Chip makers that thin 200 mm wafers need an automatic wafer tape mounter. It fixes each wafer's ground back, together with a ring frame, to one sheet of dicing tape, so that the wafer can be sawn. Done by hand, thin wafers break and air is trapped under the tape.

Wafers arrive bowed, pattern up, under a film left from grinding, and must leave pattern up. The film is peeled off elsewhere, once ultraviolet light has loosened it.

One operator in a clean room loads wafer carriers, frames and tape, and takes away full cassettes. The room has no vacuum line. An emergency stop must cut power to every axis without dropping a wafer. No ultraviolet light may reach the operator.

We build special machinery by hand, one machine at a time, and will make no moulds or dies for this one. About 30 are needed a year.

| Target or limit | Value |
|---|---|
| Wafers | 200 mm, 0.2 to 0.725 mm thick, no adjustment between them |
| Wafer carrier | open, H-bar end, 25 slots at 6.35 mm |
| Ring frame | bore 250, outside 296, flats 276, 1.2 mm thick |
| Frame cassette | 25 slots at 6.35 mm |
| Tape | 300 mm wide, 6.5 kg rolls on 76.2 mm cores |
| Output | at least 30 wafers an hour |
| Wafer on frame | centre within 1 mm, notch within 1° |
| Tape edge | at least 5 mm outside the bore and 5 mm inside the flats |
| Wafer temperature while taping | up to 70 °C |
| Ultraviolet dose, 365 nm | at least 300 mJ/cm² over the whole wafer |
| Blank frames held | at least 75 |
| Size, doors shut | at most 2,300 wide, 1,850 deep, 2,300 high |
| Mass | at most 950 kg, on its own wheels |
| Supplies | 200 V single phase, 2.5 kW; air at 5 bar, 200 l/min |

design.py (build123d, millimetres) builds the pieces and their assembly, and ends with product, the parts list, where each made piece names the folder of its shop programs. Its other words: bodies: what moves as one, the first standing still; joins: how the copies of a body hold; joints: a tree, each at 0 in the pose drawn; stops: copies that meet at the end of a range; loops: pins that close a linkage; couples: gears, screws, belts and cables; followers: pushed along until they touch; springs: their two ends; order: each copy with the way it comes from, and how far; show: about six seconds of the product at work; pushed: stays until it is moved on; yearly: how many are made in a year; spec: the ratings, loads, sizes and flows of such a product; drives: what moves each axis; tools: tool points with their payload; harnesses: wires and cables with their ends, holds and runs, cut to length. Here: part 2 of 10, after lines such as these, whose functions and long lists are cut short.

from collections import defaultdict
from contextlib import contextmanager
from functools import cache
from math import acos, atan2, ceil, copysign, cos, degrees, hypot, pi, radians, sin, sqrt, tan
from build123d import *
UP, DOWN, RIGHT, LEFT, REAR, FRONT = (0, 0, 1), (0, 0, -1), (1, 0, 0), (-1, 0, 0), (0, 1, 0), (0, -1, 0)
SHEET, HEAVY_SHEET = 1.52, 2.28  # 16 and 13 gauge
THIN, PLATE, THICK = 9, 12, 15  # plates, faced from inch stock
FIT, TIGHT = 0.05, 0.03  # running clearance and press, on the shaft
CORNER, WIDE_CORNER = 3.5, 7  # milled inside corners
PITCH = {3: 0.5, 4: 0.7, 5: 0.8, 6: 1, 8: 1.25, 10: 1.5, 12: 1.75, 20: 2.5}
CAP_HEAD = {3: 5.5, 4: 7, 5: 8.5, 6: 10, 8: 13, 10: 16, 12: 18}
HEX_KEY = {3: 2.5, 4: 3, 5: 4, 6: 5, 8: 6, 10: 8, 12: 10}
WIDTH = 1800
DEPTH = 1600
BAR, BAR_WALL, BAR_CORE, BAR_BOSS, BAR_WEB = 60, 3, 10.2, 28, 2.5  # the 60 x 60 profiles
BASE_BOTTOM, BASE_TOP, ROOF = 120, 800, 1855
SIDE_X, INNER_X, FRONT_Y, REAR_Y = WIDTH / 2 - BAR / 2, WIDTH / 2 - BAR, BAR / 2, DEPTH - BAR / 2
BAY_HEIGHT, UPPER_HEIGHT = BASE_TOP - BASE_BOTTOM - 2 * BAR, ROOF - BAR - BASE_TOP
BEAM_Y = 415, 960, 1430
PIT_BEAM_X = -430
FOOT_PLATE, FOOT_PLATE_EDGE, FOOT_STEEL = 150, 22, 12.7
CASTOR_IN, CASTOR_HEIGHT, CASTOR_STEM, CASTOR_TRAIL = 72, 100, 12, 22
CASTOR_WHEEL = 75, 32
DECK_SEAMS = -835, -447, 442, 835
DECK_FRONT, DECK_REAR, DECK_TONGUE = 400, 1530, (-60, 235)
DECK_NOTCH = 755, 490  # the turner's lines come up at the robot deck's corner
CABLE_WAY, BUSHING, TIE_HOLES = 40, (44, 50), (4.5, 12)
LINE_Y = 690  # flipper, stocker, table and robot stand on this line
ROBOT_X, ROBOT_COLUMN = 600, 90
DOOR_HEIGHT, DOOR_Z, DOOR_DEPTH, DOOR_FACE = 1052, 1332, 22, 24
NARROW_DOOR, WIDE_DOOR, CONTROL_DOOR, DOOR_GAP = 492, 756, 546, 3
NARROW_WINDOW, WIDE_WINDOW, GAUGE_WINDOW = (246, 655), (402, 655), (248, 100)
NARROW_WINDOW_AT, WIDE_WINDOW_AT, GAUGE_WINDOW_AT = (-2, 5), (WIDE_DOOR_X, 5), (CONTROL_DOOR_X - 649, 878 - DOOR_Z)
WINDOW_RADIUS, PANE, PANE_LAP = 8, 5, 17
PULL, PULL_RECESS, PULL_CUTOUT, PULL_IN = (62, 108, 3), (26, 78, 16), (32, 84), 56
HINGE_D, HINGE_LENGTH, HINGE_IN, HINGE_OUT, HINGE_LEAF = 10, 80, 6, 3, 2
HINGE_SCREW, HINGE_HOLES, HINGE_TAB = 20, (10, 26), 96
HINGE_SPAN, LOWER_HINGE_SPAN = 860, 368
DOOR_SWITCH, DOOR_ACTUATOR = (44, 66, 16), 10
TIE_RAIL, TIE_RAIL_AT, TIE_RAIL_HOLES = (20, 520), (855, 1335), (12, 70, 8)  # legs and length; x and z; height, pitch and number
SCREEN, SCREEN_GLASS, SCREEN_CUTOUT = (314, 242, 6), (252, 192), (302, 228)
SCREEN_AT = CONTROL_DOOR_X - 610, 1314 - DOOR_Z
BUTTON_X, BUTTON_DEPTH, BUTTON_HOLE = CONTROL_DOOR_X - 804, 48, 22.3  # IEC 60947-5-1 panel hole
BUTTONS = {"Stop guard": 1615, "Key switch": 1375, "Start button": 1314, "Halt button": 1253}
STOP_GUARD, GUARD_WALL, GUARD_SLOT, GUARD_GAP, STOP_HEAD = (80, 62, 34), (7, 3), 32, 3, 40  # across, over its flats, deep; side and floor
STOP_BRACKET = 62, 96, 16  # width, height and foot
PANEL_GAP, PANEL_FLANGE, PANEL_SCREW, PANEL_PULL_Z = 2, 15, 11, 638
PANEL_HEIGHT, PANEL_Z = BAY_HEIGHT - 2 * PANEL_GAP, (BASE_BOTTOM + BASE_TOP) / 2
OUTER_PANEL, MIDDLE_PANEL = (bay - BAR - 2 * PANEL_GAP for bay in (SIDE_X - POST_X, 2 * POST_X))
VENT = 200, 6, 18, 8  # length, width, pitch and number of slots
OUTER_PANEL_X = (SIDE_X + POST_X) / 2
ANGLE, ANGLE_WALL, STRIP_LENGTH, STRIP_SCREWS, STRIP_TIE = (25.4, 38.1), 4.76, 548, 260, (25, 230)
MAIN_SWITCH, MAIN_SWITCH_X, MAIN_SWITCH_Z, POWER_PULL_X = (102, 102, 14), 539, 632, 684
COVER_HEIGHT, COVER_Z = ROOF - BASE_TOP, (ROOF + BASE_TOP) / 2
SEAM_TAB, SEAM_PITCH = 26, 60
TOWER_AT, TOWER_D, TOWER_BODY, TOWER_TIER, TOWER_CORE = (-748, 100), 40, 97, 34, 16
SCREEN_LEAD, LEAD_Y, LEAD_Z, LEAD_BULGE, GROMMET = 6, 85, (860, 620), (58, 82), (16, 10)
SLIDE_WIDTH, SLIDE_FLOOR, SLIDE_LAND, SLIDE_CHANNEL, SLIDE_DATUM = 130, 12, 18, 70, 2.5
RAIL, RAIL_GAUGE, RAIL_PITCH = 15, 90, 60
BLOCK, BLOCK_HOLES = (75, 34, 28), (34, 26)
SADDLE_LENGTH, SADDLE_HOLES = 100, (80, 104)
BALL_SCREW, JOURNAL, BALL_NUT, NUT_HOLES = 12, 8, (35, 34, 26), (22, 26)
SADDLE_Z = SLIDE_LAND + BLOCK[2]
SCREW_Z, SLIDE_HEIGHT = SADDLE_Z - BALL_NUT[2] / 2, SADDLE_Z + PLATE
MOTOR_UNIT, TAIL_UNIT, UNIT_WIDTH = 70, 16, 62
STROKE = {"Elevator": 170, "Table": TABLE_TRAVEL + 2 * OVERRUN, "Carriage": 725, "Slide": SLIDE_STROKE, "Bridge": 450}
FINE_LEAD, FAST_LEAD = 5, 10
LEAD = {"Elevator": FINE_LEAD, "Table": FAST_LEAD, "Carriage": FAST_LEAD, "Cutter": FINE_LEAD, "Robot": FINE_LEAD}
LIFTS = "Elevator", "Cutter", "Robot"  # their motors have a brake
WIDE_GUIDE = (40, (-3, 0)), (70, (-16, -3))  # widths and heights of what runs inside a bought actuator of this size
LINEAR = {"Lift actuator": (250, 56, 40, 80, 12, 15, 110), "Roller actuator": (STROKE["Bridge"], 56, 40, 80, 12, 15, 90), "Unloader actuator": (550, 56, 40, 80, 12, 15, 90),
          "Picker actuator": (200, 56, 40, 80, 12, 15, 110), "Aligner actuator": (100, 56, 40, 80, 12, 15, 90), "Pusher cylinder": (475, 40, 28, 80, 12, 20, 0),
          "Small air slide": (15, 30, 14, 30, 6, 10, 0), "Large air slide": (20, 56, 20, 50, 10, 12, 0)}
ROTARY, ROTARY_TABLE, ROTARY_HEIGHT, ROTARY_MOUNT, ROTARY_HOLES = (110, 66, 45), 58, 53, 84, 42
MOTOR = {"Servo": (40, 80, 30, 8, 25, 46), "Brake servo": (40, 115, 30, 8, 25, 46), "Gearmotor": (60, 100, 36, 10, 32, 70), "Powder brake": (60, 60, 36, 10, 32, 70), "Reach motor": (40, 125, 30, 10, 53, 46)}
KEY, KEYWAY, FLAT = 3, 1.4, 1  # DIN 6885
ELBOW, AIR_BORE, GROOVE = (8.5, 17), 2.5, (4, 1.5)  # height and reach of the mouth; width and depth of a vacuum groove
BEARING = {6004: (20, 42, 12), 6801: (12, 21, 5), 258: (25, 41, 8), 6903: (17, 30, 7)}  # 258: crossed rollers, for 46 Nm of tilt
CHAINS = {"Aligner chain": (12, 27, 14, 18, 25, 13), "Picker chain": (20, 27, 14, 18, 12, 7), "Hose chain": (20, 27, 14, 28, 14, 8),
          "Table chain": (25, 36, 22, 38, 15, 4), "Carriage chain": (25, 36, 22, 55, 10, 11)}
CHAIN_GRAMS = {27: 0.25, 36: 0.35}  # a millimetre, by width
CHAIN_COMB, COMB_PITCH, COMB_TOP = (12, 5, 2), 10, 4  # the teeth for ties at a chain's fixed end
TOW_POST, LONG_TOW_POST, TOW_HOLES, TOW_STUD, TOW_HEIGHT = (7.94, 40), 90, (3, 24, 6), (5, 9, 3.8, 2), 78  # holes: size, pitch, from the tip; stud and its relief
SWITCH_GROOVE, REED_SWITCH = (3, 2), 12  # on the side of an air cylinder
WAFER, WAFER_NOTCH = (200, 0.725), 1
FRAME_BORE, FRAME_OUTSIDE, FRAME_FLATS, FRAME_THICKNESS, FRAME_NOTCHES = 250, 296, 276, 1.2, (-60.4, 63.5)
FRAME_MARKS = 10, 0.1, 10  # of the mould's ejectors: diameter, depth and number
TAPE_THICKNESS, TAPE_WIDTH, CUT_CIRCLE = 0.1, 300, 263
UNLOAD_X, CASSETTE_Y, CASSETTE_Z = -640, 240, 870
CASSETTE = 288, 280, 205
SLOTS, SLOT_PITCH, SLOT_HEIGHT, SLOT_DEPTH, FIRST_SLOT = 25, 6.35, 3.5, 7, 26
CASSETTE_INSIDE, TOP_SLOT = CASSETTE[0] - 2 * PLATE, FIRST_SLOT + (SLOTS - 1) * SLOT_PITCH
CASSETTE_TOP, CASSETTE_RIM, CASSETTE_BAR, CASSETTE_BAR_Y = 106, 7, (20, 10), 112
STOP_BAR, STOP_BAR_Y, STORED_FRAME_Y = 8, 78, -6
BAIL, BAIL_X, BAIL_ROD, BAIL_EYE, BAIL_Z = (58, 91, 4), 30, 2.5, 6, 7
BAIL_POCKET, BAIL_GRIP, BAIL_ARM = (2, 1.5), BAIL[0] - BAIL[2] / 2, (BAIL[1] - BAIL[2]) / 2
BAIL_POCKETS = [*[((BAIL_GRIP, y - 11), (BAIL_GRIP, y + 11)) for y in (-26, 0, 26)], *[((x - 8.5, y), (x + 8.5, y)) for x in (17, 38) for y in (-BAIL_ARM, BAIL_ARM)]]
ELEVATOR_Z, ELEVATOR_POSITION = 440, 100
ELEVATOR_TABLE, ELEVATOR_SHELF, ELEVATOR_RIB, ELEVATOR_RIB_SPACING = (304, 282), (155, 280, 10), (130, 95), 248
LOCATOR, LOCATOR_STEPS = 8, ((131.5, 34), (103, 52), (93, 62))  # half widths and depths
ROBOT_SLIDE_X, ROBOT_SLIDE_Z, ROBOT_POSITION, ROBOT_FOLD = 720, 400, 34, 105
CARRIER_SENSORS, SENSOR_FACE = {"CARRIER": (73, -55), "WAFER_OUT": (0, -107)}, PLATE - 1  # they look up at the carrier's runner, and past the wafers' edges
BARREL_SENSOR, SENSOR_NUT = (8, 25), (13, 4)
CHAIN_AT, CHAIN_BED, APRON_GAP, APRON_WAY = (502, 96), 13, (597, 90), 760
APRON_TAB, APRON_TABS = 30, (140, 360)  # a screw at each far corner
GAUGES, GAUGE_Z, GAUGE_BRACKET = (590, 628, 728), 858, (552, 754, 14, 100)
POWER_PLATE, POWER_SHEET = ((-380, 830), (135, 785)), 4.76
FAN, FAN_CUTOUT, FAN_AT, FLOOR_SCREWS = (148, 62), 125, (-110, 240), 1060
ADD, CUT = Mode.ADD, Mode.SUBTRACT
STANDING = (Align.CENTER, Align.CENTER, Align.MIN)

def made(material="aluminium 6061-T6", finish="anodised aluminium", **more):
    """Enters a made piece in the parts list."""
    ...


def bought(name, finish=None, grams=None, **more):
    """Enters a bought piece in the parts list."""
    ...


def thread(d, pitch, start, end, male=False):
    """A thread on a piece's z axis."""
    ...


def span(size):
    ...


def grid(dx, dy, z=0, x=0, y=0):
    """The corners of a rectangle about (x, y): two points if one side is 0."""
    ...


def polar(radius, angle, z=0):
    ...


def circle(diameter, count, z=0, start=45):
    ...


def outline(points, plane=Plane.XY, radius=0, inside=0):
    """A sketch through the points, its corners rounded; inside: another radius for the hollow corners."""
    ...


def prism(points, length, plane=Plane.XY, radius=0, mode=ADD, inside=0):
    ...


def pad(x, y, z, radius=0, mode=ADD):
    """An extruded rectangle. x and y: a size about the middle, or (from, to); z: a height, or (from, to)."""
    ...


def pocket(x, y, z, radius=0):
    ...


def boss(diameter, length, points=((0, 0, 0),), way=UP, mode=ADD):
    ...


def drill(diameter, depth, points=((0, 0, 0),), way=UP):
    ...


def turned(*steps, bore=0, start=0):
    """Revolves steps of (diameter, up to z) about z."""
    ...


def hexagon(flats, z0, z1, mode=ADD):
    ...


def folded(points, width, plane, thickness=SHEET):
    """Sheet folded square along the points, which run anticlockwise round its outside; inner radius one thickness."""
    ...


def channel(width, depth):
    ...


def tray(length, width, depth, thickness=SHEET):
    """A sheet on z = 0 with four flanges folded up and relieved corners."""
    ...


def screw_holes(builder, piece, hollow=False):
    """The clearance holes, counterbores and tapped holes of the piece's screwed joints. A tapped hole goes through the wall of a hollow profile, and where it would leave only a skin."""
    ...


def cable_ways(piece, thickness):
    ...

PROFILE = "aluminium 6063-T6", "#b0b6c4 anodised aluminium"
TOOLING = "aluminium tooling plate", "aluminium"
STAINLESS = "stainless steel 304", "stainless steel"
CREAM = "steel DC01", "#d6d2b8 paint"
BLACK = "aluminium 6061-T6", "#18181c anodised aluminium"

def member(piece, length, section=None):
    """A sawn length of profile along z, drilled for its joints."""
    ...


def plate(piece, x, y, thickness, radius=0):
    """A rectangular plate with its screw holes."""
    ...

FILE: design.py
@bought("heavy-duty swivel castor 75, 500 kg, stem M12", "zinc steel", 600, threads=[thread(CASTOR_STEM, 1.75, 0, -CASTOR_STEM, True)])
def make_castor_fork():
    with BuildPart() as p:
        axle = CASTOR_HEIGHT - CASTOR_WHEEL[0] / 2
        turned((CASTOR_STEM, 5), (54, 18), start=-CASTOR_STEM)
        hexagon(32, 0, 5)
        prism([(-22, 18), (28, 18), (CASTOR_TRAIL + 12, axle + 10), (CASTOR_TRAIL - 10, axle + 10)], CASTOR_WHEEL[1] + 8, Plane.XZ.offset(-CASTOR_WHEEL[1] / 2 - 4))
        pocket(100, CASTOR_WHEEL[1] + 1, (21, CASTOR_HEIGHT))
        boss(12, CASTOR_WHEEL[1] + 12, [(CASTOR_TRAIL, -CASTOR_WHEEL[1] / 2 - 6, axle)], REAR)
    return p.part


@bought("heavy-duty swivel castor 75, 500 kg, stem M12", "black plastic", 200)
def make_castor_wheel():
    with BuildPart() as p:
        turned((CASTOR_WHEEL[0], CASTOR_WHEEL[1] / 2), bore=12, start=-CASTOR_WHEEL[1] / 2)
        fillet(p.edges().filter_by(GeomType.CIRCLE).group_by(SortBy.RADIUS)[-1], 4)
        for face in span(CASTOR_WHEEL[1]):  # dished between hub and tyre
            revolve(outline([(13, face), (16, 0.6 * face), (26, 0.6 * face), (29, face)], Plane.XZ), Axis.Z, mode=CUT)
    return p.part


@made(*TOOLING)
def make_left_deck():
    with BuildPart() as p:
        pad((DECK_SEAMS[0], DECK_SEAMS[1] - 1), (DECK_FRONT, DECK_REAR), THICK, 5)
        cable_ways("Left deck", THICK)
        screw_holes(p, "Left deck")
    return p.part


@made(*TOOLING)
def make_main_deck():
    with BuildPart() as p:
        left, right = DECK_SEAMS[1:3]
        prism([(left, DECK_REAR), (left, DECK_FRONT), (DECK_TONGUE[0], DECK_FRONT), (DECK_TONGUE[0], 12), (DECK_TONGUE[1], 12), (DECK_TONGUE[1], BAR + 5), (right, BAR + 5), (right, DECK_REAR)], THICK, radius=11)
        cable_ways("Main deck", THICK)
        screw_holes(p, "Main deck")
    return p.part


@made(*TOOLING)
def make_robot_deck():
    with BuildPart() as p:
        left, right, front, (x, y) = DECK_SEAMS[2] + 1, DECK_SEAMS[3], BEAM_Y[0] + 20, DECK_NOTCH
        prism([(left, front), (x, front), (x, y), (right, y), (right, DECK_REAR), (left, DECK_REAR)], THICK, radius=5, inside=8)
        drill(ROBOT_COLUMN + 4, THICK, [(ROBOT_X, LINE_Y, 0)])
        cable_ways("Robot deck", THICK)
        screw_holes(p, "Robot deck")
    return p.part


# ---------------------------------------------------------------- Doors and covers

AMBER = "acrylic", "#8a6400 clear"


def cutout(size, centre, radius=3):
    pocket((centre[0] - size[0] / 2, centre[0] + size[0] / 2), (centre[1] - size[1] / 2, centre[1] + size[1] / 2), SHEET, radius)


def hinge_notches(edge, spacing):
    for y in span(spacing):
        pocket((edge - 2 * HINGE_IN, edge + 2 * HINGE_IN), (y - HINGE_LENGTH / 2 - 1, y + HINGE_LENGTH / 2 + 1), DOOR_DEPTH)


def door_leaf(width, hinged, window, window_at):
    """A folded door with its window and pull; hinged: the side of its x on which it hangs."""
    tray(width, DOOR_HEIGHT, DOOR_DEPTH)
    hinge_notches(hinged * width / 2, HINGE_SPAN)
    cutout(window, window_at, WINDOW_RADIUS)
    cutout(PULL_CUTOUT, (-hinged * (width / 2 - PULL_IN), 0))


def lower_panel(piece, width):
    with BuildPart() as p:
        folded(channel(PANEL_HEIGHT, PANEL_FLANGE), width, Plane.YZ)
        cutout(PULL_CUTOUT[::-1], (0, PANEL_PULL_Z - PANEL_Z))
        screw_holes(p, piece)
    return p.part


def pane(piece, window):
    return plate(piece, window[0] + 2 * PANE_LAP + 10, window[1] + 2 * PANE_LAP, PANE, 4)


def angle_strip(piece, face, side, length=STRIP_LENGTH):
    with BuildPart() as p:
        prism([(0, 0), (face, 0), (face, ANGLE_WALL), (ANGLE_WALL, ANGLE_WALL), (ANGLE_WALL, side), (0, side)], length, Plane.XZ.offset(-length / 2))
        screw_holes(p, piece)
    return p.part


@made(*CREAM)
def make_narrow_door():
    with BuildPart() as p:
        door_leaf(NARROW_DOOR, 1, NARROW_WINDOW, NARROW_WINDOW_AT)
        screw_holes(p, "Narrow door")
    return p.part


@made(*CREAM)
def make_wide_door():
    with BuildPart() as p:
        door_leaf(WIDE_DOOR, -1, WIDE_WINDOW, WIDE_WINDOW_AT)
        screw_holes(p, "Wide door")
    return p.part


@made(*CREAM)
def make_control_door():
    with BuildPart() as p:
        door_leaf(CONTROL_DOOR, -1, GAUGE_WINDOW, GAUGE_WINDOW_AT)
        cutout(SCREEN_CUTOUT, SCREEN_AT, 1)
        stop, *others = ((BUTTON_X, z - DOOR_Z, 0) for z in BUTTONS.values())
        drill(BUTTON_HOLE, SHEET, others)
        with BuildSketch(), Locations(stop):
            Circle(STOP_GUARD[0] / 2 + GUARD_GAP)
            Rectangle(STOP_GUARD[1] + 2 * GUARD_GAP, 2 * STOP_GUARD[0], mode=Mode.INTERSECT)
        extrude(amount=SHEET, mode=CUT)
        screw_holes(p, "Control door")
    return p.part


@made(*CREAM)
def make_stop_bracket():
    """A hat section behind the door's opening, which sets the guard's rim flush with the door."""
    with BuildPart() as p:
        (width, height, foot), depth = STOP_BRACKET, STOP_GUARD[2] + HEAVY_SHEET - SHEET
        folded([(height / 2 + foot, depth), (height / 2 - HEAVY_SHEET, depth), (height / 2 - HEAVY_SHEET, depth / 2)], width, Plane.YZ, HEAVY_SHEET)
        mirror(about=Plane.XZ)
        folded(channel(height, depth / 2), width, Plane.YZ, HEAVY_SHEET)
        drill(BUTTON_HOLE, HEAVY_SHEET)
    return p.part


@made(*CREAM)
def make_power_door():
    with BuildPart() as p:
        folded(channel(PANEL_HEIGHT, PANEL_FLANGE), OUTER_PANEL, Plane.YZ)
        hinge_notches(-OUTER_PANEL / 2, LOWER_HINGE_SPAN)
        cutout(PULL_CUTOUT[::-1], (OUTER_PANEL_X - POWER_PULL_X, PANEL_PULL_Z - PANEL_Z))
        drill(40, SHEET, [(OUTER_PANEL_X - MAIN_SWITCH_X, MAIN_SWITCH_Z - PANEL_Z, 0)])
        screw_holes(p, "Power door")
    return p.part


@made(*CREAM)
def make_outer_panel():
    return lower_panel("Outer panel", OUTER_PANEL)


@made(*CREAM)
def make_middle_panel():
    return lower_panel("Middle panel", MIDDLE_PANEL)


def vented_panel(piece, length):
    with BuildPart() as p:
        pad(length - 2 * PANEL_FLANGE, (-BAY_HEIGHT / 2 - PANEL_FLANGE, BAY_HEIGHT / 2 - 0.5), SHEET, 2)
        with BuildSketch(), Locations(*grid(length * 0.65, 0, y=-120)), GridLocations(0, VENT[2], 1, VENT[3]):
            SlotOverall(*VENT[:2])
        extrude(amount=SHEET, mode=CUT)
        screw_holes(p, piece)
    return p.part


@made(*CREAM)
def make_left_panel():
    return vented_panel("Left panel", DEPTH)


@made(*CREAM)
def make_right_panel():
    return vented_panel("Right panel", DEPTH)


@made(*CREAM)
def make_rear_panel():
    return vented_panel("Rear panel", WIDTH)


@made("mild steel S235", "zinc steel")
def make_panel_strip():
    return angle_strip("Panel strip", *ANGLE)


@made("mild steel S235", "zinc steel")
def make_hinge_strip():
    return angle_strip("Hinge strip", *ANGLE[::-1])


@made(*AMBER)
def make_narrow_window():
    return pane("Narrow window", NARROW_WINDOW)


@made(*AMBER)
def make_wide_window():
    return pane("Wide window", WIDE_WINDOW)


@made(*AMBER)
def make_gauge_window():
    return pane("Gauge window", GAUGE_WINDOW)


@made(*CREAM)
def make_tie_rail():
    with BuildPart() as p:
        (leg, length), (height, pitch, count) = TIE_RAIL, TIE_RAIL_HOLES
        folded([(0, leg), (0, 0), (leg, 0)], length, Plane.XZ)
        with BuildSketch(Plane.YZ), Locations((0, height)), GridLocations(pitch, 0, count, 1):
            SlotOverall(8, 3)
        extrude(amount=SHEET, mode=CUT)
    return p.part


@made(*CREAM)
def make_left_cover():
    return plate("Left cover", DEPTH, COVER_HEIGHT, SHEET, 2)


@made(*CREAM)
def make_right_cover():
    return plate("Right cover", DEPTH - NARROW_DOOR - DOOR_GAP, COVER_HEIGHT, SHEET, 2)


REAR_COVER = WIDTH / 2 - NARROW_DOOR - 1.5 * DOOR_GAP


@made(*CREAM)
def make_rear_cover():
    return plate("Rear cover", REAR_COVER, COVER_HEIGHT, SHEET, 2)


ROOF_TABS = [[point] for point in grid(0, SEAM_PITCH, y=DEPTH / 2)]
FLOOR_TABS = [grid(FLOOR_SCREWS + offset, 0, y=BEAM_Y[1]) for offset in span(2 * SEAM_PITCH)]


def seam(tabs, notches):
    """Two sheets meet on a profile's middle; each reaches over its rib with tabs, and is notched for the other's."""
    with BuildSketch() as sketch, Locations(*tabs):
        RectangleRounded(SEAM_TAB, SEAM_TAB, 3)
    extrude(sketch.sketch, SHEET)
    for notch in notches:
        cutout(2 * [SEAM_TAB + 2], notch)


@made(*CREAM)
def make_left_roof():
    with BuildPart() as p:
        pad((-WIDTH / 2, 0), (0, DEPTH), SHEET, 2)
        seam(*ROOF_TABS)
        drill(14, SHEET, [(*TOWER_AT, 0)])
        screw_holes(p, "Left roof")
    return p.part


@made(*CREAM)
def make_right_roof():
    with BuildPart() as p:
        pad((0.5, WIDTH / 2), (0, DEPTH), SHEET, 2)
        seam(*ROOF_TABS[::-1])
        screw_holes(p, "Right roof")
    return p.part


@made(*PROFILE)
def make_roof_beam():
    return member("Roof beam", DEPTH - 2 * BAR)


FLOOR_WIDTH, FLOOR_NOTCH = WIDTH - 2 * PANEL_FLANGE, BAR / 2 + FOOT_PLATE - FOOT_PLATE_EDGE + 2


def floor_sheet(front, rear):
    """It lies under the sills, notched round the foot plates."""
    pad(FLOOR_WIDTH, (front, rear), SHEET, 2)
    for x, y, _ in grid(WIDTH, DEPTH, y=DEPTH / 2):
        cutout(2 * [2 * FLOOR_NOTCH], (x, y))


@made("galvanised steel DX51D", "zinc steel")
def make_front_floor():
    with BuildPart() as p:
        floor_sheet(PANEL_FLANGE, BEAM_Y[1] - 1)
        seam(*FLOOR_TABS)
        cutout(2 * [FAN_CUTOUT], FAN_AT, 1)
        screw_holes(p, "Front floor")
    return p.part


@made("galvanised steel DX51D", "zinc steel")
def make_rear_floor():
    with BuildPart() as p:
        floor_sheet(BEAM_Y[1], DEPTH - PANEL_FLANGE)
        seam(*FLOOR_TABS[::-1])
        screw_holes(p, "Rear floor")
    return p.part


@made(*CREAM)
def make_turner_apron():
    """The lines come up through the gap behind the gauges."""
    with BuildPart() as p:
        left, right, rear, gauges = DECK_SEAMS[2] + 2, INNER_X - 2, BEAM_Y[0] - 22, GAUGE_BRACKET[0] - 4
        (x, y), tip = APRON_GAP, SIDE_X + 10
        tabs = [(u, middle + side * APRON_TAB / 2) for middle in APRON_TABS for u, side in ((right, -1), (tip, -1), (tip, 1), (right, 1))]
        prism([(left, 15), (gauges, 15), (gauges, 46), (x, 46), (x, y), (right, y), *tabs, (right, rear), (left, rear)], SHEET, radius=2)
        screw_holes(p, "Turner apron")
    return p.part


@made(*CREAM)
def make_stocker_apron():
    return plate("Stocker apron", (PIT_BEAM_X + 22, DECK_TONGUE[0] - 2), (15, BEAM_Y[0] - 22), SHEET, 2)


@bought("recessed pull 62 x 108, snap-in", "stainless steel", 90, material="stainless steel 304")
def make_pull():
    with BuildPart() as p:
        pad(*PULL[:2], (-PULL[2], 0), 4)
        chamfer(p.edges().group_by(Axis.Z)[0], 2)
        pad(PULL_CUTOUT[0] - 0.2, PULL_CUTOUT[1] - 0.2, PULL_RECESS[2] + 1, 3)
        pocket(*PULL_RECESS[:2], (-PULL[2], PULL_RECESS[2]), 8)
        fillet(p.edges().filter_by_position(Axis.Z, PULL_RECESS[2] - 0.1, PULL_RECESS[2] + 0.1), 7)
        barb = PULL_CUTOUT[0] / 2 + 0.4
        for side in (-1, 1):
            prism([(side * (barb - 1), SHEET), (side * barb, SHEET), (side * (barb - 1), SHEET + 8)], 30, Plane.XZ.offset(-15))
    return p.part


@bought("concealed-leaf hinge 80, with a weld-on door leaf", "stainless steel", 50, material="stainless steel 304")
def make_hinge_fixed_leaf():
    with BuildPart() as p:
        half = HINGE_LENGTH / 2
        turned((HINGE_D, 0), (5, half - 2), (HINGE_D, half), start=-half)
        back = HINGE_OUT + DOOR_FACE
        pad(HINGE_LEAF, (0, back), (-half, -3))
        pad((0, HINGE_SCREW + 9), (back - HINGE_LEAF, back), (-half, -3))
        screw_holes(p, "Hinge fixed leaf")
    return p.part


@bought("concealed-leaf hinge 80, with a weld-on door leaf", "stainless steel", 55, material="stainless steel 304")
def make_hinge_door_leaf():
    with BuildPart() as p:
        top, face = HINGE_LENGTH / 2 - 2.1, HINGE_OUT + SHEET
        boss(HINGE_D, top)
        prism([(2, 2), (4, 2), (4, face), (HINGE_TAB, face), (HINGE_TAB, face + HINGE_LEAF), (2, face + HINGE_LEAF)], top - 3, Plane.XY.offset(3))
        drill(5 + FIT, HINGE_LENGTH, [(0, 0, -2)])
        screw_holes(p, "Hinge door leaf")
    return p.part


@bought("coded magnetic safety switch 24 V, two channels, with holding magnet", "black plastic", 55)
def make_door_switch():
    with BuildPart() as p:
        pad(DOOR_SWITCH[0], (DOOR_ACTUATOR, DOOR_SWITCH[1]), DOOR_SWITCH[2], 2)
        screw_holes(p, "Door switch")
    return p.part


@bought("coded actuator of the safety switch, with holding plate", "#c0281e plastic", 20, material="PBT-GF30")
def make_door_actuator():
    """It is bonded to the door, so that it can't be unscrewed to defeat the switch"""
    with BuildPart() as p:
        pad(DOOR_SWITCH[0], (0, DOOR_ACTUATOR), DOOR_SWITCH[2], 1)
    return p.part


@bought("grommet 6 for a 10 hole", "black rubber", 1, material="rubber NBR")
def make_grommet():
    with BuildPart() as p:
        bore, flange, neck = SCREEN_LEAD / 2, GROMMET[0] / 2, GROMMET[1] / 2
        revolve(outline([(bore, 2), (flange, 2), (flange, 0), (neck, 0), (neck, -SHEET), (neck + 0.5, -SHEET), (neck - 0.5, -SHEET - 3), (bore, -SHEET - 3)], Plane.XZ), Axis.Z)
    return p.part


def bushing(sheet):
    with BuildPart() as p:
        neck, tip = BUSHING[0] / 2 - 0.1, -sheet - 7
        revolve(outline([(CABLE_WAY / 2, 2), (BUSHING[1] / 2, 2), (BUSHING[1] / 2, 0), (neck, 0), (neck, -sheet), (neck + 0.6, -sheet), (neck - 0.6, tip), (CABLE_WAY / 2, tip)], Plane.XZ), Axis.Z)
    return p.part


@bought("snap bushing 40 for a 44 hole in 1.5 sheet", "black plastic", 5, material="PA6")
def make_cable_bushing():
    return bushing(SHEET)


@bought("snap bushing 40 for a 44 hole in 5 plate", "black plastic", 6, material="PA6")
def make_plate_bushing():
    return bushing(POWER_SHEET)


@bought("touch panel 12.1 inch, 24 V 17 W", "#9c9ca4 plastic", 2200)
def make_screen_case():
    with BuildPart() as p:
        pad(*SCREEN[:2], (-SCREEN[2], 0), 3)
        chamfer(p.edges().group_by(Axis.Z)[0], 1.5)
        pocket(*SCREEN_GLASS, (-SCREEN[2], -2))
        pocket(SCREEN_GLASS[0] + 6, SCREEN_GLASS[1] + 6, (-4, -2))
        pad(SCREEN_CUTOUT[0] - 1, SCREEN_CUTOUT[1] - 1, 50, 2)
        screw_holes(p, "Screen case")
    return p.part


@bought("touch panel 12.1 inch, 24 V 17 W", "#232b40 plastic", 300)
def make_screen_glass():
    with BuildPart() as p:
        pad(SCREEN_GLASS[0] + 6, SCREEN_GLASS[1] + 6, 2)
    return p.part


@bought("touch panel fixing bracket with captive screw M4", "zinc steel", 17, threads=[thread(4, 0.7, 0, -6, True)])
def make_screen_clamp():
    with BuildPart() as p:
        pad(12, (-20, 10), 10, 1)
        turned((4, 10), (CAP_HEAD[4], 14), start=-6)
        hexagon(HEX_KEY[4], 12, 14, CUT)
    return p.part


def panel_device():
    """The threaded barrel of a 22 mm operator, with its contact block."""
    boss(22, 16)
    pad(15, 15, (16, BUTTON_DEPTH))


BARREL = [thread(22, 1, 0, 16, True)]


@bought("lit push button 22 mm, 24 V", "black plastic", 35, threads=BARREL)
def make_button_bezel():
    with BuildPart() as p:
        turned((31, 0), start=-10)
        drill(24, 6, [(0, 0, -10)])
        panel_device()
    return p.part


def button_lens():
    with BuildPart() as p:
        turned((24, -4), start=-13)
        fillet(p.edges().sort_by(Axis.Z)[0], 2)
    return p.part


@bought("lit push button 22 mm, 24 V", "#0c7a34 plastic", 3)
def make_start_button():
    return button_lens()


@bought("lit push button 22 mm, 24 V", "#b3121b plastic", 3)
def make_halt_button():
    return button_lens()


@bought("key selector switch 22 mm, 24 V", "black plastic", 55, threads=BARREL)
def make_key_switch():
    with BuildPart() as p:
        pad(27, 24, (-9, 0), 2)
        turned((15, -4), start=-13)
        pocket(2, 8, (-13, -7))
        panel_device()
    return p.part


@bought("emergency-off button 40 mm with guard, 2 NC", "#e0b010 plastic", 90, threads=BARREL)
def make_stop_guard():
    with BuildPart() as p:
        (diameter, flats, depth), (side, floor) = STOP_GUARD, GUARD_WALL
        turned((diameter, 0), start=-depth)
        drill(diameter - 2 * side, depth - floor, [(0, 0, -depth)])
        pocket(diameter, GUARD_SLOT, (-depth, -floor))
        pad(flats, 2 * diameter, (-depth, 0), mode=Mode.INTERSECT)
        panel_device()
    return p.part


@bought("emergency-off button 40 mm with guard, 2 NC", "#b3121b plastic", 15)
def make_stop_button():
    with BuildPart() as p:
        turned((STOP_HEAD, -20), (24, -GUARD_WALL[1]), start=2 - STOP_GUARD[2])
        fillet(p.edges().sort_by(Axis.Z)[0], 5)
    return p.part


@bought("ring nut M22 x 1", "black plastic", 3, threads=[thread(22, 1, 0, 6)])
def make_button_nut():
    with BuildPart() as p:
        turned((29, 6), bore=22)
    return p.part


@bought("door-coupled rotary breaker handle", "black plastic", 180)
def make_main_switch_plate():
    with BuildPart() as p:
        pad(*MAIN_SWITCH, 4)
        chamfer(p.edges().group_by(Axis.Z)[-1], 2)
        drill(20 + FIT, MAIN_SWITCH[2])
        revolve(outline([(24, 8), (32, 8), (32, MAIN_SWITCH[2]), (24, MAIN_SWITCH[2])], Plane.XZ), Axis.Z, 110, mode=CUT)
        screw_holes(p, "Main switch plate")
    return p.part


@bought("door-coupled rotary breaker handle", "#202226 plastic", 70)
def make_main_switch_handle():
    with BuildPart() as p:
        turned((30, -0.1), (20, MAIN_SWITCH[2]), (72, MAIN_SWITCH[2] + 6), start=-16)
        revolve(outline([(25, 9), (31, 9), (31, MAIN_SWITCH[2]), (25, MAIN_SWITCH[2])], Plane.XZ), Axis.Z, 20)
        pad(78, 16, (MAIN_SWITCH[2] + 6, MAIN_SWITCH[2] + 28), 7)
        fillet(p.edges().group_by(Axis.Z)[-1], 3)
        pocket(8.5, 8.5, (-16, -4))
    return p.part


def tower_tier():
    with BuildPart() as p:
        boss(TOWER_D - 1.5, TOWER_TIER)
        boss(TOWER_D, 7, [(0, 0, 1.5 + 8 * k) for k in range(4)])
        drill(TOWER_CORE, TOWER_TIER)
    return p.part


@bought("signal tower 40 mm, three tiers, 24 V 3 W", "white plastic", 128)
def make_tower_body():
    with BuildPart() as p:
        cap = TOWER_BODY + 3 * TOWER_TIER
        turned((TOWER_D, TOWER_BODY), (TOWER_CORE, cap), (TOWER_D, cap + 6))
        fillet(p.edges().sort_by(Axis.Z)[-1], 3)
        drill(12, 30)
        screw_holes(p, "Tower body")
    return p.part


@bought("signal tower 40 mm, three tiers, 24 V 3 W", "#10a070 plastic", 30)
def make_tower_green():
    return tower_tier()


@bought("signal tower 40 mm, three tiers, 24 V 3 W", "#ee8a10 plastic", 30)
def make_tower_amber():
    return tower_tier()


@bought("signal tower 40 mm, three tiers, 24 V 3 W", "#cc1424 plastic", 30)
def make_tower_red():
    return tower_tier()


# ---------------------------------------------------------------- Slides, actuators, motors and bearings


def rail_length(axis):
    return STROKE[axis] + SADDLE_LENGTH


def slide_base(axis, end=None):
    with BuildPart() as p:
        length = -MOTOR_UNIT, end or rail_length("Slide") + TAIL_UNIT
        pad(length, SLIDE_WIDTH, SLIDE_LAND)
        pad(length, ((RAIL_GAUGE + RAIL) / 2, SLIDE_WIDTH / 2), SLIDE_LAND + SLIDE_DATUM)  # the master rail lies against this shoulder
        pocket(length, SLIDE_CHANNEL, (SLIDE_FLOOR, SLIDE_LAND))
        screw_holes(p, f"{axis} base")
    return p.part


def guide_rail(axis):
    length = 0, rail_length(axis)
    with BuildPart() as p:
        pad(length, RAIL, RAIL)
        for side in (-1, 1):
            pocket(length, (side * RAIL / 2 - 2, side * RAIL / 2 + 2), (7, 11))
        screw_holes(p, f"{axis} rail")
    return p.part


def ball_screw(axis):
    with BuildPart() as p:
        turned((JOURNAL, 0), (BALL_SCREW, rail_length(axis)), (JOURNAL, rail_length(axis) + TAIL_UNIT - 2), start=-38)
    return p.part


def ball_nut(piece):
    with BuildPart() as p:
        pad(*BALL_NUT[:2], span(BALL_NUT[2]))
        drill(BALL_SCREW + FIT, BALL_NUT[0], [(-BALL_NUT[0] / 2, 0, 0)], RIGHT)
        screw_holes(p, piece)
    return p.part


def wide_case(axis, foot=0):
    run, (frame, motor, *_) = (0, rail_length(axis)), MOTOR["Brake servo" if axis in LIFTS else "Servo"]
    with BuildPart() as p:
        pad((-MOTOR_UNIT, run[1] + TAIL_UNIT), SLIDE_WIDTH, (foot, SLIDE_HEIGHT - 4), 2)
        pad((-MOTOR_UNIT - motor, -MOTOR_UNIT), frame, (SCREW_Z - frame / 2, SCREW_Z + frame / 2))
        pocket(run, SLIDE_WIDTH, (SADDLE_Z - FIT, SLIDE_HEIGHT))
        for width, (low, high) in WIDE_GUIDE:
            pocket(run, width + 2 * FIT, (SADDLE_Z + low - FIT, SADDLE_Z + high + FIT))
        screw_holes(p, f"{axis} actuator case")
    return p.part


def wide_slider(axis):
    with BuildPart() as p:
        pad(SADDLE_LENGTH, SLIDE_WIDTH, PLATE, 3)
        for width, heights in WIDE_GUIDE:
            pad(SADDLE_LENGTH, width, heights)
        screw_holes(p, f"{axis} actuator slider")
    return p.part


def wide_name(axis):
    return f"twin-rail ball screw actuator {SLIDE_WIDTH}, stroke {STROKE[axis]}, lead {LEAD[axis]}, servo 200 V 100 W" + " with brake" * (axis in LIFTS)


def rail_entry(axis):
    return f"profile rail size 15 x {rail_length(axis)}", "steel", round(1.5 * rail_length(axis))


def screw_name(lead):
    return f"ball screw {BALL_SCREW} lead {lead} with block nut, cut to length"


@bought(screw_name(FINE_LEAD), "steel", 150)
def make_fine_ball_nut():
    return ball_nut("Fine ball nut")


@made()
def make_elevator_base():
    return plate("Elevator base", (BASE_BOTTOM + 10 - ELEVATOR_Z, BASE_TOP - 10 - ELEVATOR_Z), SLIDE_WIDTH, SLIDE_FLOOR)


@bought(wide_name("Elevator"), "aluminium", 3800)
def make_elevator_actuator_case():
    return wide_case("Elevator", SLIDE_FLOOR)


@bought(wide_name("Elevator"), "steel", 900)
def make_elevator_actuator_slider():
    return wide_slider("Elevator")


@bought(wide_name("Table"), "aluminium", 7800)
def make_table_actuator_case():
    return wide_case("Table")


@bought(wide_name("Table"), "steel", 900)
def make_table_actuator_slider():
    return wide_slider("Table")


@bought(wide_name("Carriage"), "aluminium", 8800)
def make_carriage_actuator_case():
    return wide_case("Carriage")


@bought(wide_name("Carriage"), "steel", 900)
def make_carriage_actuator_slider():
    return wide_slider("Carriage")


@made()
def make_cutter_base():
    return slide_base("Cutter")


@made()
def make_robot_base():
    return slide_base("Robot", end=BASE_TOP - ROBOT_SLIDE_Z)


@bought(*rail_entry("Slide"))
def make_slide_rail():
    return guide_rail("Slide")


@bought(screw_name(FINE_LEAD), "steel")
def make_fine_ball_screw():
    return ball_screw("Slide")


@bought(*rail_entry("Bridge"))
def make_bridge_rail():
    return guide_rail("Bridge")


@made()
def make_saddle():
    return plate("Saddle", SADDLE_LENGTH, SLIDE_WIDTH, PLATE, 3)


@bought("guide block size 15, long, with wipers", "steel", 230)
def make_guide_block():
    with BuildPart() as p:
        pad(*BLOCK[:2], (4.5, BLOCK[2]), 1)
        pocket(BLOCK[0], RAIL + 2 * FIT, RAIL + FIT)
        for side in (-1, 1):
            pad(BLOCK[0], (side * RAIL / 2 - 1.5, side * RAIL / 2 + 1.5), (7 + FIT, 11 - FIT))
        screw_holes(p, "Guide block")
    return p.part


@bought("fixed-side bearing unit 8 with motor bracket 40", "blackened steel", 380)
def make_motor_unit():
    with BuildPart() as p:
        pad((-MOTOR_UNIT, 0), UNIT_WIDTH, span(2 * (SCREW_Z - SLIDE_FLOOR)))
        pocket((10 - MOTOR_UNIT, -24), 24, (-12, SCREW_Z), 3)
        drill(JOURNAL + FIT, 24, way=LEFT)
        drill(MOTOR["Servo"][2] + FIT, 10, [(-MOTOR_UNIT, 0, 0)], RIGHT)
        screw_holes(p, "Motor unit")
    return p.part


@bought("support-side bearing unit 8", "blackened steel", 150)
def make_tail_unit():
    with BuildPart() as p:
        pad((0, TAIL_UNIT), UNIT_WIDTH, span(2 * (SCREW_Z - SLIDE_FLOOR)))
        drill(JOURNAL + FIT, TAIL_UNIT, way=RIGHT)
        screw_holes(p, "Tail unit")
    return p.part


@bought("clamp coupling 8 x 8", "aluminium", 20)
def make_coupling():
    with BuildPart() as p:
        turned((19, 12), (16, 20), (19, 32), bore=JOURNAL)
    return p.part


def motor_case(name):
    frame, length, pilot, shaft, _, _ = MOTOR[name]
    with BuildPart() as p:
        pad(frame, frame, length, 3)
        chamfer(p.edges().group_by(Axis.Z)[-1], 2)
        boss(pilot, 2, way=DOWN)
        drill(shaft + FIT, 12, [(0, 0, -2)])
        drill(shaft + 6 + FIT, 20 + 2 * FIT, [(0, 0, 10 - FIT)])
        screw_holes(p, f"{name} case")
    return p.part


def motor_shaft(name, keyed=True):
    _, _, _, shaft, length, _ = MOTOR[name]
    with BuildPart() as p:
        turned((shaft, 10), (shaft + 6, 30), start=-length)
        if keyed:
            pad((0, shaft / 2 + 1.2), KEY, (-length, 18 - length))
    return p.part


def keyed_bore(diameter, z):
    drill(diameter, z[1] - z[0], [(0, 0, z[0])])
    pocket((0, diameter / 2 + KEYWAY), KEY, z)


@bought("servo motor 200 V 100 W with absolute encoder and brake", "black paint", 650)
def make_brake_servo_case():
    return motor_case("Brake servo")


@bought("servo motor 200 V 100 W with absolute encoder and brake", "steel", 50)
def make_brake_servo_shaft():
    return motor_shaft("Brake servo", False)


@bought("brushless gear motor 24 V 30 W 20:1, 2 Nm, with encoder", "black paint", 950)
def make_gearmotor_case():
    return motor_case("Gearmotor")


@bought("brushless gear motor 24 V 30 W 20:1, 2 Nm, with encoder", "steel", 50)
def make_gearmotor_shaft():
    return motor_shaft("Gearmotor")


@bought("powder brake 24 V 6 W, 2 Nm", "black paint", 800)
def make_powder_brake_case():
    return motor_case("Powder brake")


@bought("powder brake 24 V 6 W, 2 Nm", "steel", 50)
def make_powder_brake_shaft():
    return motor_shaft("Powder brake")


@bought("geared servo motor 200 V 50 W 21:1, 3 Nm", "black paint", 750)
def make_reach_motor_case():
    return motor_case("Reach motor")


@bought("geared servo motor 200 V 50 W 21:1, 3 Nm", "steel", 50)
def make_reach_motor_shaft():
    return motor_shaft("Reach motor", keyed=False)


def switch_groove(x, y, z):
    """A groove in the side at y, in which a reed switch lies near each end."""
    (start, end), (width, depth) = span(x), SWITCH_GROOVE
    for stretch in ((start, start + 6), (start + 6 + REED_SWITCH, end - 6 - REED_SWITCH), (end - 6, end)):
        pocket(stretch, (y - depth, y), (z - width / 2, z + width / 2))


def linear_case(name):
    """The slider's middle runs from x = 0 to the stroke; a motor lies at -x."""
    stroke, width, height, slider, top, end, motor = LINEAR[name]
    run = -slider / 2, stroke + slider / 2
    with BuildPart() as p:
        pad((run[0] - end, run[1] + end), width, height + top - 2, 1)
        pocket(run, width, (height - FIT, height + top))
        pocket(run, 0.3 * width + 2 * FIT, (0.6 * height, height))
        pocket(run, 0.6 * width + 2 * FIT, (0.6 * height - FIT, height - 2 + FIT))
        if motor:
            pad((run[0] - end - motor, run[0] - end), 42, (3, 45), 3)
        else:
            switch_groove((run[0] - end, run[1] + end), width / 2, 0.3 * height)
        screw_holes(p, f"{name} case")
    return p.part

def linear_slider(name):
    """Its origin is the middle of its mounting face."""
    _, width, height, slider, top, _, _ = LINEAR[name]
    with BuildPart() as p:
        pad(slider, width, (-top, 0))
        pad(slider, 0.3 * width, (-top - 2, -top))
        pad(slider, 0.6 * width, (-top - 0.4 * height, -top - 2))
        screw_holes(p, f"{name} slider")
    return p.part


@bought("ball screw actuator, stroke 250, servo 200 V 50 W with brake", "aluminium", 2400)
def make_lift_actuator_case():
    return linear_case("Lift actuator")


@bought("ball screw actuator, stroke 250, servo 200 V 50 W with brake", "steel", 250)
def make_lift_actuator_slider():
    return linear_slider("Lift actuator")


@bought("ball screw actuator, stroke 200, servo 200 V 50 W with brake", "aluminium", 2200)
def make_picker_actuator_case():
    return linear_case("Picker actuator")


@bought("ball screw actuator, stroke 200, servo 200 V 50 W with brake", "steel", 250)
def make_picker_actuator_slider():
    return linear_slider("Picker actuator")


@bought("ball screw actuator, stroke 450, servo 200 V 50 W", "aluminium", 3000)
def make_roller_actuator_case():
    return linear_case("Roller actuator")


@bought("ball screw actuator, stroke 450, servo 200 V 50 W", "steel", 250)
def make_roller_actuator_slider():
    return linear_slider("Roller actuator")


@bought("ball screw actuator, stroke 550, servo 200 V 50 W", "aluminium", 3400)
def make_unloader_actuator_case():
    return linear_case("Unloader actuator")


@bought("ball screw actuator, stroke 550, servo 200 V 50 W", "steel", 250)
def make_unloader_actuator_slider():
    return linear_slider("Unloader actuator")


@bought("ball screw actuator, stroke 100, servo 200 V 50 W", "aluminium", 1600)
def make_aligner_actuator_case():
    return linear_case("Aligner actuator")


@bought("ball screw actuator, stroke 100, servo 200 V 50 W", "steel", 250)
def make_aligner_actuator_slider():
    return linear_slider("Aligner actuator")


@bought("guided rodless cylinder, bore 16, stroke 475, with two reed switches", "aluminium", 1350)
def make_pusher_cylinder_case():
    return linear_case("Pusher cylinder")


@bought("guided rodless cylinder, bore 16, stroke 475, with two reed switches", "steel", 200)
def make_pusher_cylinder_slider():
    return linear_slider("Pusher cylinder")


@bought("guided air cylinder, bore 10, stroke 15, with two reed switches", "aluminium", 80)
def make_small_air_slide_case():
    return linear_case("Small air slide")


@bought("guided air cylinder, bore 10, stroke 15, with two reed switches", "steel", 35)
def make_small_air_slide_slider():
    return linear_slider("Small air slide")


@bought("guided air cylinder, bore 20, stroke 20, with end lock and two reed switches", "aluminium", 330)
def make_large_air_slide_case():
    return linear_case("Large air slide")


@bought("guided air cylinder, bore 20, stroke 20, with end lock and two reed switches", "steel", 200)
def make_large_air_slide_slider():
    return linear_slider("Large air slide")


@bought("rotary table cylinder, bore 18, 180 degrees, 1.8 Nm, with two reed switches", "aluminium", 800)
def make_rotary_cylinder_case():
    with BuildPart() as p:
        pad(*ROTARY, 3)
        drill(30 + FIT, 20, [(0, 0, ROTARY[2] - 20)])
        drill(40 + FIT, 10 + 2 * FIT, [(0, 0, ROTARY[2] - 20 - FIT)])
        boss(10, 12, [(ROTARY[0] / 2, y, 20) for y in span(36)], RIGHT)
        switch_groove(ROTARY[0], ROTARY[1] / 2, 0.7 * ROTARY[2])
        screw_holes(p, "Rotary cylinder case")
    return p.part


@bought("rotary table cylinder, bore 18, 180 degrees, 1.8 Nm, with two reed switches", "aluminium", 150)
def make_rotary_cylinder_table():
    with BuildPart() as p:
        face = ROTARY[2] - ROTARY_HEIGHT
        turned((40, face - 10), (30, face + FIT), (ROTARY_TABLE, 0), start=face - 20)
        screw_holes(p, "Rotary cylinder table")
    return p.part


def bearing_ring(size, outer):
    bore, outside, width = BEARING[size]
    track = round(bore + 0.32 * (outside - bore), 1)
    with BuildPart() as p:
        turned((outside if outer else track, width), bore=track + FIT if outer else bore)
    return p.part


@bought("BEARING 6004")
def make_bearing_6004_inner_ring():
    return bearing_ring(6004, False)


@bought("BEARING 6004")
def make_bearing_6004_outer_ring():
    return bearing_ring(6004, True)


@bought("BEARING 6801")
def make_bearing_6801_inner_ring():
    return bearing_ring(6801, False)


@bought("BEARING 6801")
def make_bearing_6801_outer_ring():
    return bearing_ring(6801, True)


@bought("crossed roller bearing CRBH 258, 25 x 41 x 8, preloaded", "steel", 14)
def make_bearing_258_inner_ring():
    return bearing_ring(258, False)


@bought("crossed roller bearing CRBH 258, 25 x 41 x 8, preloaded", "steel", 36)
def make_bearing_258_outer_ring():
    return bearing_ring(258, True)


@bought("BEARING 6903")
def make_bearing_6903_inner_ring():
    return bearing_ring(6903, False)


@bought("BEARING 6903")
def make_bearing_6903_outer_ring():
    return bearing_ring(6903, True)


def tangents(wheels, closed):
    """The straight runs of a band over wheels (x, y, radius); it goes anticlockwise round a positive radius."""
    for (x0, y0, r0), (x1, y1, r1) in zip(wheels, wheels[1:] + wheels[:closed]):
        angle = degrees(atan2(y1 - y0, x1 - x0) + acos((r1 - r0) / hypot(x1 - x0, y1 - y0))) - 180
        yield Vector(x0, y0) + polar(r0, angle), Vector(x1, y1) + polar(r1, angle)


def band(wheels, thickness, width, closed=True):
    """A belt that lies on the wheels, or an open web from the first to the last."""
    with BuildPart() as p:
        with BuildSketch():
            sides, tips = [], []
            for off in (thickness, 0):
                runs = list(tangents([(x, y, r + off - thickness * (r < 0)) for x, y, r in wheels], closed))
                with BuildLine(mode=Mode.PRIVATE) as side:
                    for start, end in runs:
                        Line(start, end)
                    for (start, end), (onward, _) in zip(runs, runs[1:] + runs[:closed]):
                        TangentArc(end, onward, tangent=end - start)
                sides.append(side.edges())
                tips += runs[0][0], runs[-1][1]
            if closed:
                make_face(sides[0])
                make_face(sides[1], mode=CUT)
            else:
                make_face([*sides[0], *sides[1], Edge.make_line(*tips[::2]), Edge.make_line(*tips[1::2])])
        extrude(amount=width, dir=UP)
    return p.part


def energy_chain(piece, closed=False):
    """Two runs toward +x from the bend's middle, the fixed one on z = 0."""
    pitch, width, height, radius, fixed_links, moving_links = CHAINS[piece]
    middle = radius + height / 2
    with BuildPart() as p:
        boss(2 * middle, width, [(0, -width / 2, middle)], REAR)
        drill(2 * (middle - height), width, [(0, -width / 2, middle)], REAR)
        drill(2 * middle - 4, width - 6, [(0, 3 - width / 2, middle)], REAR)
        pocket((0, middle), width, 2 * middle)
        for links, z in ((fixed_links, 0), (moving_links, 2 * radius)):
            pad((0, links * pitch), width, (z, z + height))
            pocket((0, links * pitch), width - 6, (z + 2, z + height - 2))
            with Locations(*[((k + 0.5) * pitch, 0, z + height) for k in range(links)]):
                Box(0.6 * pitch, width - 6, 6, mode=CUT)
            with Locations(*[point for k in range(links) for point in grid(0, width, z + height / 2, k * pitch)]):  # seams between the links
                Box(0.8, 1.2, height, mode=CUT)
            for side in SIDES:  # each joint's eye and pin
                eyes = [(k * pitch, side * width / 2, z + height / 2) for k in range(1, links - 2)]
                drill(min(pitch, height) - 3, 0.3, eyes, (0, -side, 0))
                drill(2.5, 1, eyes, (0, -side, 0))
            if closed:
                drill(1.2, 2, [(k * pitch, y, z + height) for k in range(1, links) for y in (-6, 0, 6)], DOWN)
        with Locations(*[Pos(0, 0, middle) * Rot(0, -angle, 0) * Pos(0, 0, middle) for angle in (30, 90, 150)]):
            Box(0.6 * pitch, width - 6, 8, mode=CUT)
        if not closed:
            pocket((-middle, moving_links * pitch), width - 7, (2 * radius + 2, 2 * middle))  # the lines are laid in from the outer side
        end = fixed_links * pitch
        pad((end - 3, end), width, COMB_TOP)
        with Locations((end + CHAIN_COMB[0] / 2, 0, COMB_TOP - CHAIN_COMB[2])), GridLocations(0, COMB_PITCH, 1, 3):
            Box(*CHAIN_COMB, align=STANDING)
        screw_holes(p, piece)
    return p.part


def chain_entry(piece):
    """It is ordered by the links of both runs and of the bend."""
    pitch, width, height, radius, fixed_links, moving_links = CHAINS[piece]
    links = fixed_links + moving_links + ceil(pi * radius / pitch)
    return f"energy chain {width} x {height}, radius {radius}, {links} links of {pitch}", "grey plastic", round(links * pitch * CHAIN_GRAMS[width])


@bought(*chain_entry("Hose chain"))
def make_hose_chain():
    return energy_chain("Hose chain")


@bought(*chain_entry("Table chain"))
def make_table_chain():
    return energy_chain("Table chain")


@bought(*chain_entry("Carriage chain"))
def make_carriage_chain():
    return energy_chain("Carriage chain")


TOW_THREAD = [thread(TOW_STUD[0], PITCH[TOW_STUD[0]], -TOW_STUD[3], -TOW_STUD[1], True)]


def tow_holes(length):
    return [(0, -TOW_POST[0] / 2, length - TOW_HOLES[2] - k * TOW_HOLES[1]) for k in range(2)]


def tow_post(length):
    """The ties of a chain's lines go through its cross holes, as does the pin that tightens it."""
    with BuildPart() as p:
        stud, reach, neck, relief = TOW_STUD
        turned((stud, -relief), (neck, 0), (TOW_POST[0], length), start=-reach)
        ends = p.edges().filter_by(GeomType.CIRCLE).sort_by(Axis.Z)
        chamfer([ends[0], ends[-1]], 0.5)
        drill(TOW_HOLES[0], TOW_POST[0], tow_holes(length), REAR)
    return p.part


@made("stainless steel 303", "stainless steel", threads=TOW_THREAD)
def make_tow_post():
    return tow_post(TOW_POST[1])


@made("stainless steel 303", "stainless steel", threads=TOW_THREAD)
def make_long_tow_post():
    return tow_post(LONG_TOW_POST)


@bought("push-in elbow M5 for hose 4", "chrome", 5, threads=[thread(5, 0.8, 0, -4, True)])
def make_elbow_fitting():
    with BuildPart() as p:
        height, reach = ELBOW
        turned((5, 0), (8, height + 4), start=-4)
        hexagon(8, 0, 3)
        boss(8, reach, [(0, 0, height)], RIGHT)
        drill(2.5, height + 5, [(0, 0, -4)])
        drill(2.4, reach, [(0, 0, height)], RIGHT)
    return p.part


def flat_sensor(piece, lens, way):
    with BuildPart() as p:
        pad((-6, 22), 14, 5, 1)
        drill(4, 0.5, [lens], way)
        screw_holes(p, piece)
    return p.part


@bought("flat reflective sensor 24 V 0.4 W", "black plastic", 10)
def make_flat_sensor():
    return flat_sensor("Flat sensor", (0, 0, 5), DOWN)


@bought("flat reflective sensor 24 V 0.4 W, side view", "black plastic", 10)
def make_side_sensor():
    return flat_sensor("Side sensor", (0, 7, 2.5), FRONT)


@bought("reflective sensor M8 with its lock nut, 24 V 0.4 W", "chrome", 10, threads=[thread(8, 1.25, 0, -SENSOR_FACE, True)])
def make_barrel_sensor():
    with BuildPart() as p:
        boss(*BARREL_SENSOR, way=DOWN)
        hexagon(SENSOR_NUT[0], -SENSOR_FACE - SENSOR_NUT[1], -SENSOR_FACE)
        drill(5, 0.5, way=DOWN)
    return p.part


# ---------------------------------------------------------------- Wafer, frame and frame cassette


@bought("silicon wafer 200", "#77704a plastic", 53, prop=True)
def make_wafer():
    with BuildPart() as p:
        boss(*WAFER)
        prism([(0, WAFER[0] / 2 - WAFER_NOTCH), (2, WAFER[0] / 2 + 1), (-2, WAFER[0] / 2 + 1)], WAFER[1], mode=CUT)
    return p.part


@bought("film frame 200", "#2c3040 plastic", 60, prop=True)
def make_film_frame():
    with BuildPart() as p:
        turned((FRAME_OUTSIDE, FRAME_THICKNESS), bore=FRAME_BORE)
        pad(FRAME_FLATS, FRAME_FLATS, FRAME_THICKNESS, mode=Mode.INTERSECT)
        for x in FRAME_NOTCHES:
            prism([(x, FRAME_FLATS / 2 - 12), (x + 7, FRAME_FLATS / 2), (x - 7, FRAME_FLATS / 2)], FRAME_THICKNESS, mode=CUT)
        drill(*FRAME_MARKS[:2], circle((FRAME_BORE + FRAME_FLATS) / 2, FRAME_MARKS[2], FRAME_THICKNESS, 90), DOWN)
    return p.part


@bought("dicing tape, cut", "#aab2b4 plastic", 7, prop=True)
def make_tape_disc():
    with BuildPart() as p:
        boss(CUT_CIRCLE, TAPE_THICKNESS)
    return p.part


@made(*BLACK)
def make_cassette_side():
    with BuildPart() as p:
        pad(CASSETTE[1], (0, CASSETTE[2]), PLATE)
        with Locations(*[(0, FIRST_SLOT + SLOT_HEIGHT / 2 + k * SLOT_PITCH, PLATE) for k in range(SLOTS)]):
            Box(CASSETTE[1], SLOT_HEIGHT, 2 * SLOT_DEPTH, mode=CUT)
        with Locations(*grid(2 * STOP_BAR_Y, 0, PLATE)):
            Box(STOP_BAR, 2 * (TOP_SLOT + SLOT_HEIGHT), 2 * SLOT_DEPTH, mode=CUT)
        screw_holes(p, "Cassette side")
    return p.part


@made(*BLACK)
def make_cassette_top():
    with BuildPart() as p:
        pad(CASSETTE_INSIDE, CASSETTE_TOP, PLATE)
        pocket(CASSETTE_INSIDE, CASSETTE_TOP - 2 * CASSETTE_RIM, (BAIL_Z - BAIL_EYE / 2, PLATE))
        screw_holes(p, "Cassette top")
    return p.part


@made(*BLACK)
def make_cassette_bar():
    return plate("Cassette bar", CASSETTE_INSIDE, *CASSETTE_BAR)


@made(*BLACK)
def make_cassette_stop_bar():
    return plate("Cassette stop bar", STOP_BAR - FIT, (LOCATOR + 1, TOP_SLOT + SLOT_HEIGHT), SLOT_DEPTH)


@made(*STAINLESS)
def make_bail_rod():
    with BuildPart() as p:
        turned((BAIL_ROD + TIGHT / 2, CASSETTE_TOP))
    return p.part


@made(*BLACK)
def make_cassette_bail():
    with BuildPart() as p:
        pad((0, BAIL[0]), BAIL[1], span(BAIL_EYE))
        fillet(p.edges().filter_by(Axis.Z).group_by(Axis.X)[-1], 8)
        boss(BAIL_EYE, BAIL[1], [(0, -BAIL[1] / 2, 0)], REAR)
        pocket((-10, BAIL[0] - BAIL[2]), BAIL[1] - 2 * BAIL[2], span(BAIL_EYE), 4)
        with BuildSketch(Plane.XY.offset(BAIL_EYE / 2), Plane.XY.offset(BAIL_POCKET[1] - BAIL_EYE / 2)):  # ribs stay between the pockets
            for start, end in BAIL_POCKETS:
                SlotCenterPoint((Vector(start) + Vector(end)) / 2, end, BAIL_POCKET[0])
        extrude(amount=-BAIL_POCKET[1], mode=CUT)
        screw_holes(p, "Cassette bail")
    return p.part


@bought("ISO2338 4x10")
def make_stacking_pin():
    with BuildPart() as p:
        boss(4, 10)
    return p.part


# ---------------------------------------------------------------- Elevator

ELEVATOR_RISE = CASSETTE_Z - PLATE - ELEVATOR_SHELF[2] - ELEVATOR_Z - SADDLE_LENGTH / 2 - ELEVATOR_POSITION


@made()
def make_elevator_back():
    with BuildPart() as p:
        under, half = ELEVATOR_RISE - ELEVATOR_RIB[1], (ELEVATOR_RIB_SPACING + PLATE) / 2 + 3
        side = [(-SADDLE_LENGTH / 2, SLIDE_WIDTH / 2), (under - half + SLIDE_WIDTH / 2, SLIDE_WIDTH / 2), (under, half), (ELEVATOR_RISE, half)]
        prism([(x, -y) for x, y in side] + side[::-1], PLATE, inside=WIDE_CORNER)
        screw_holes(p, "Elevator back")
    return p.part


@made()
def make_elevator_rib():
    with BuildPart() as p:
        prism([(0, 0), (ELEVATOR_RIB[0], 0), (ELEVATOR_RIB[0], 8), (32, ELEVATOR_RIB[1]), (0, ELEVATOR_RIB[1])], PLATE)
        screw_holes(p, "Elevator rib")
    return p.part
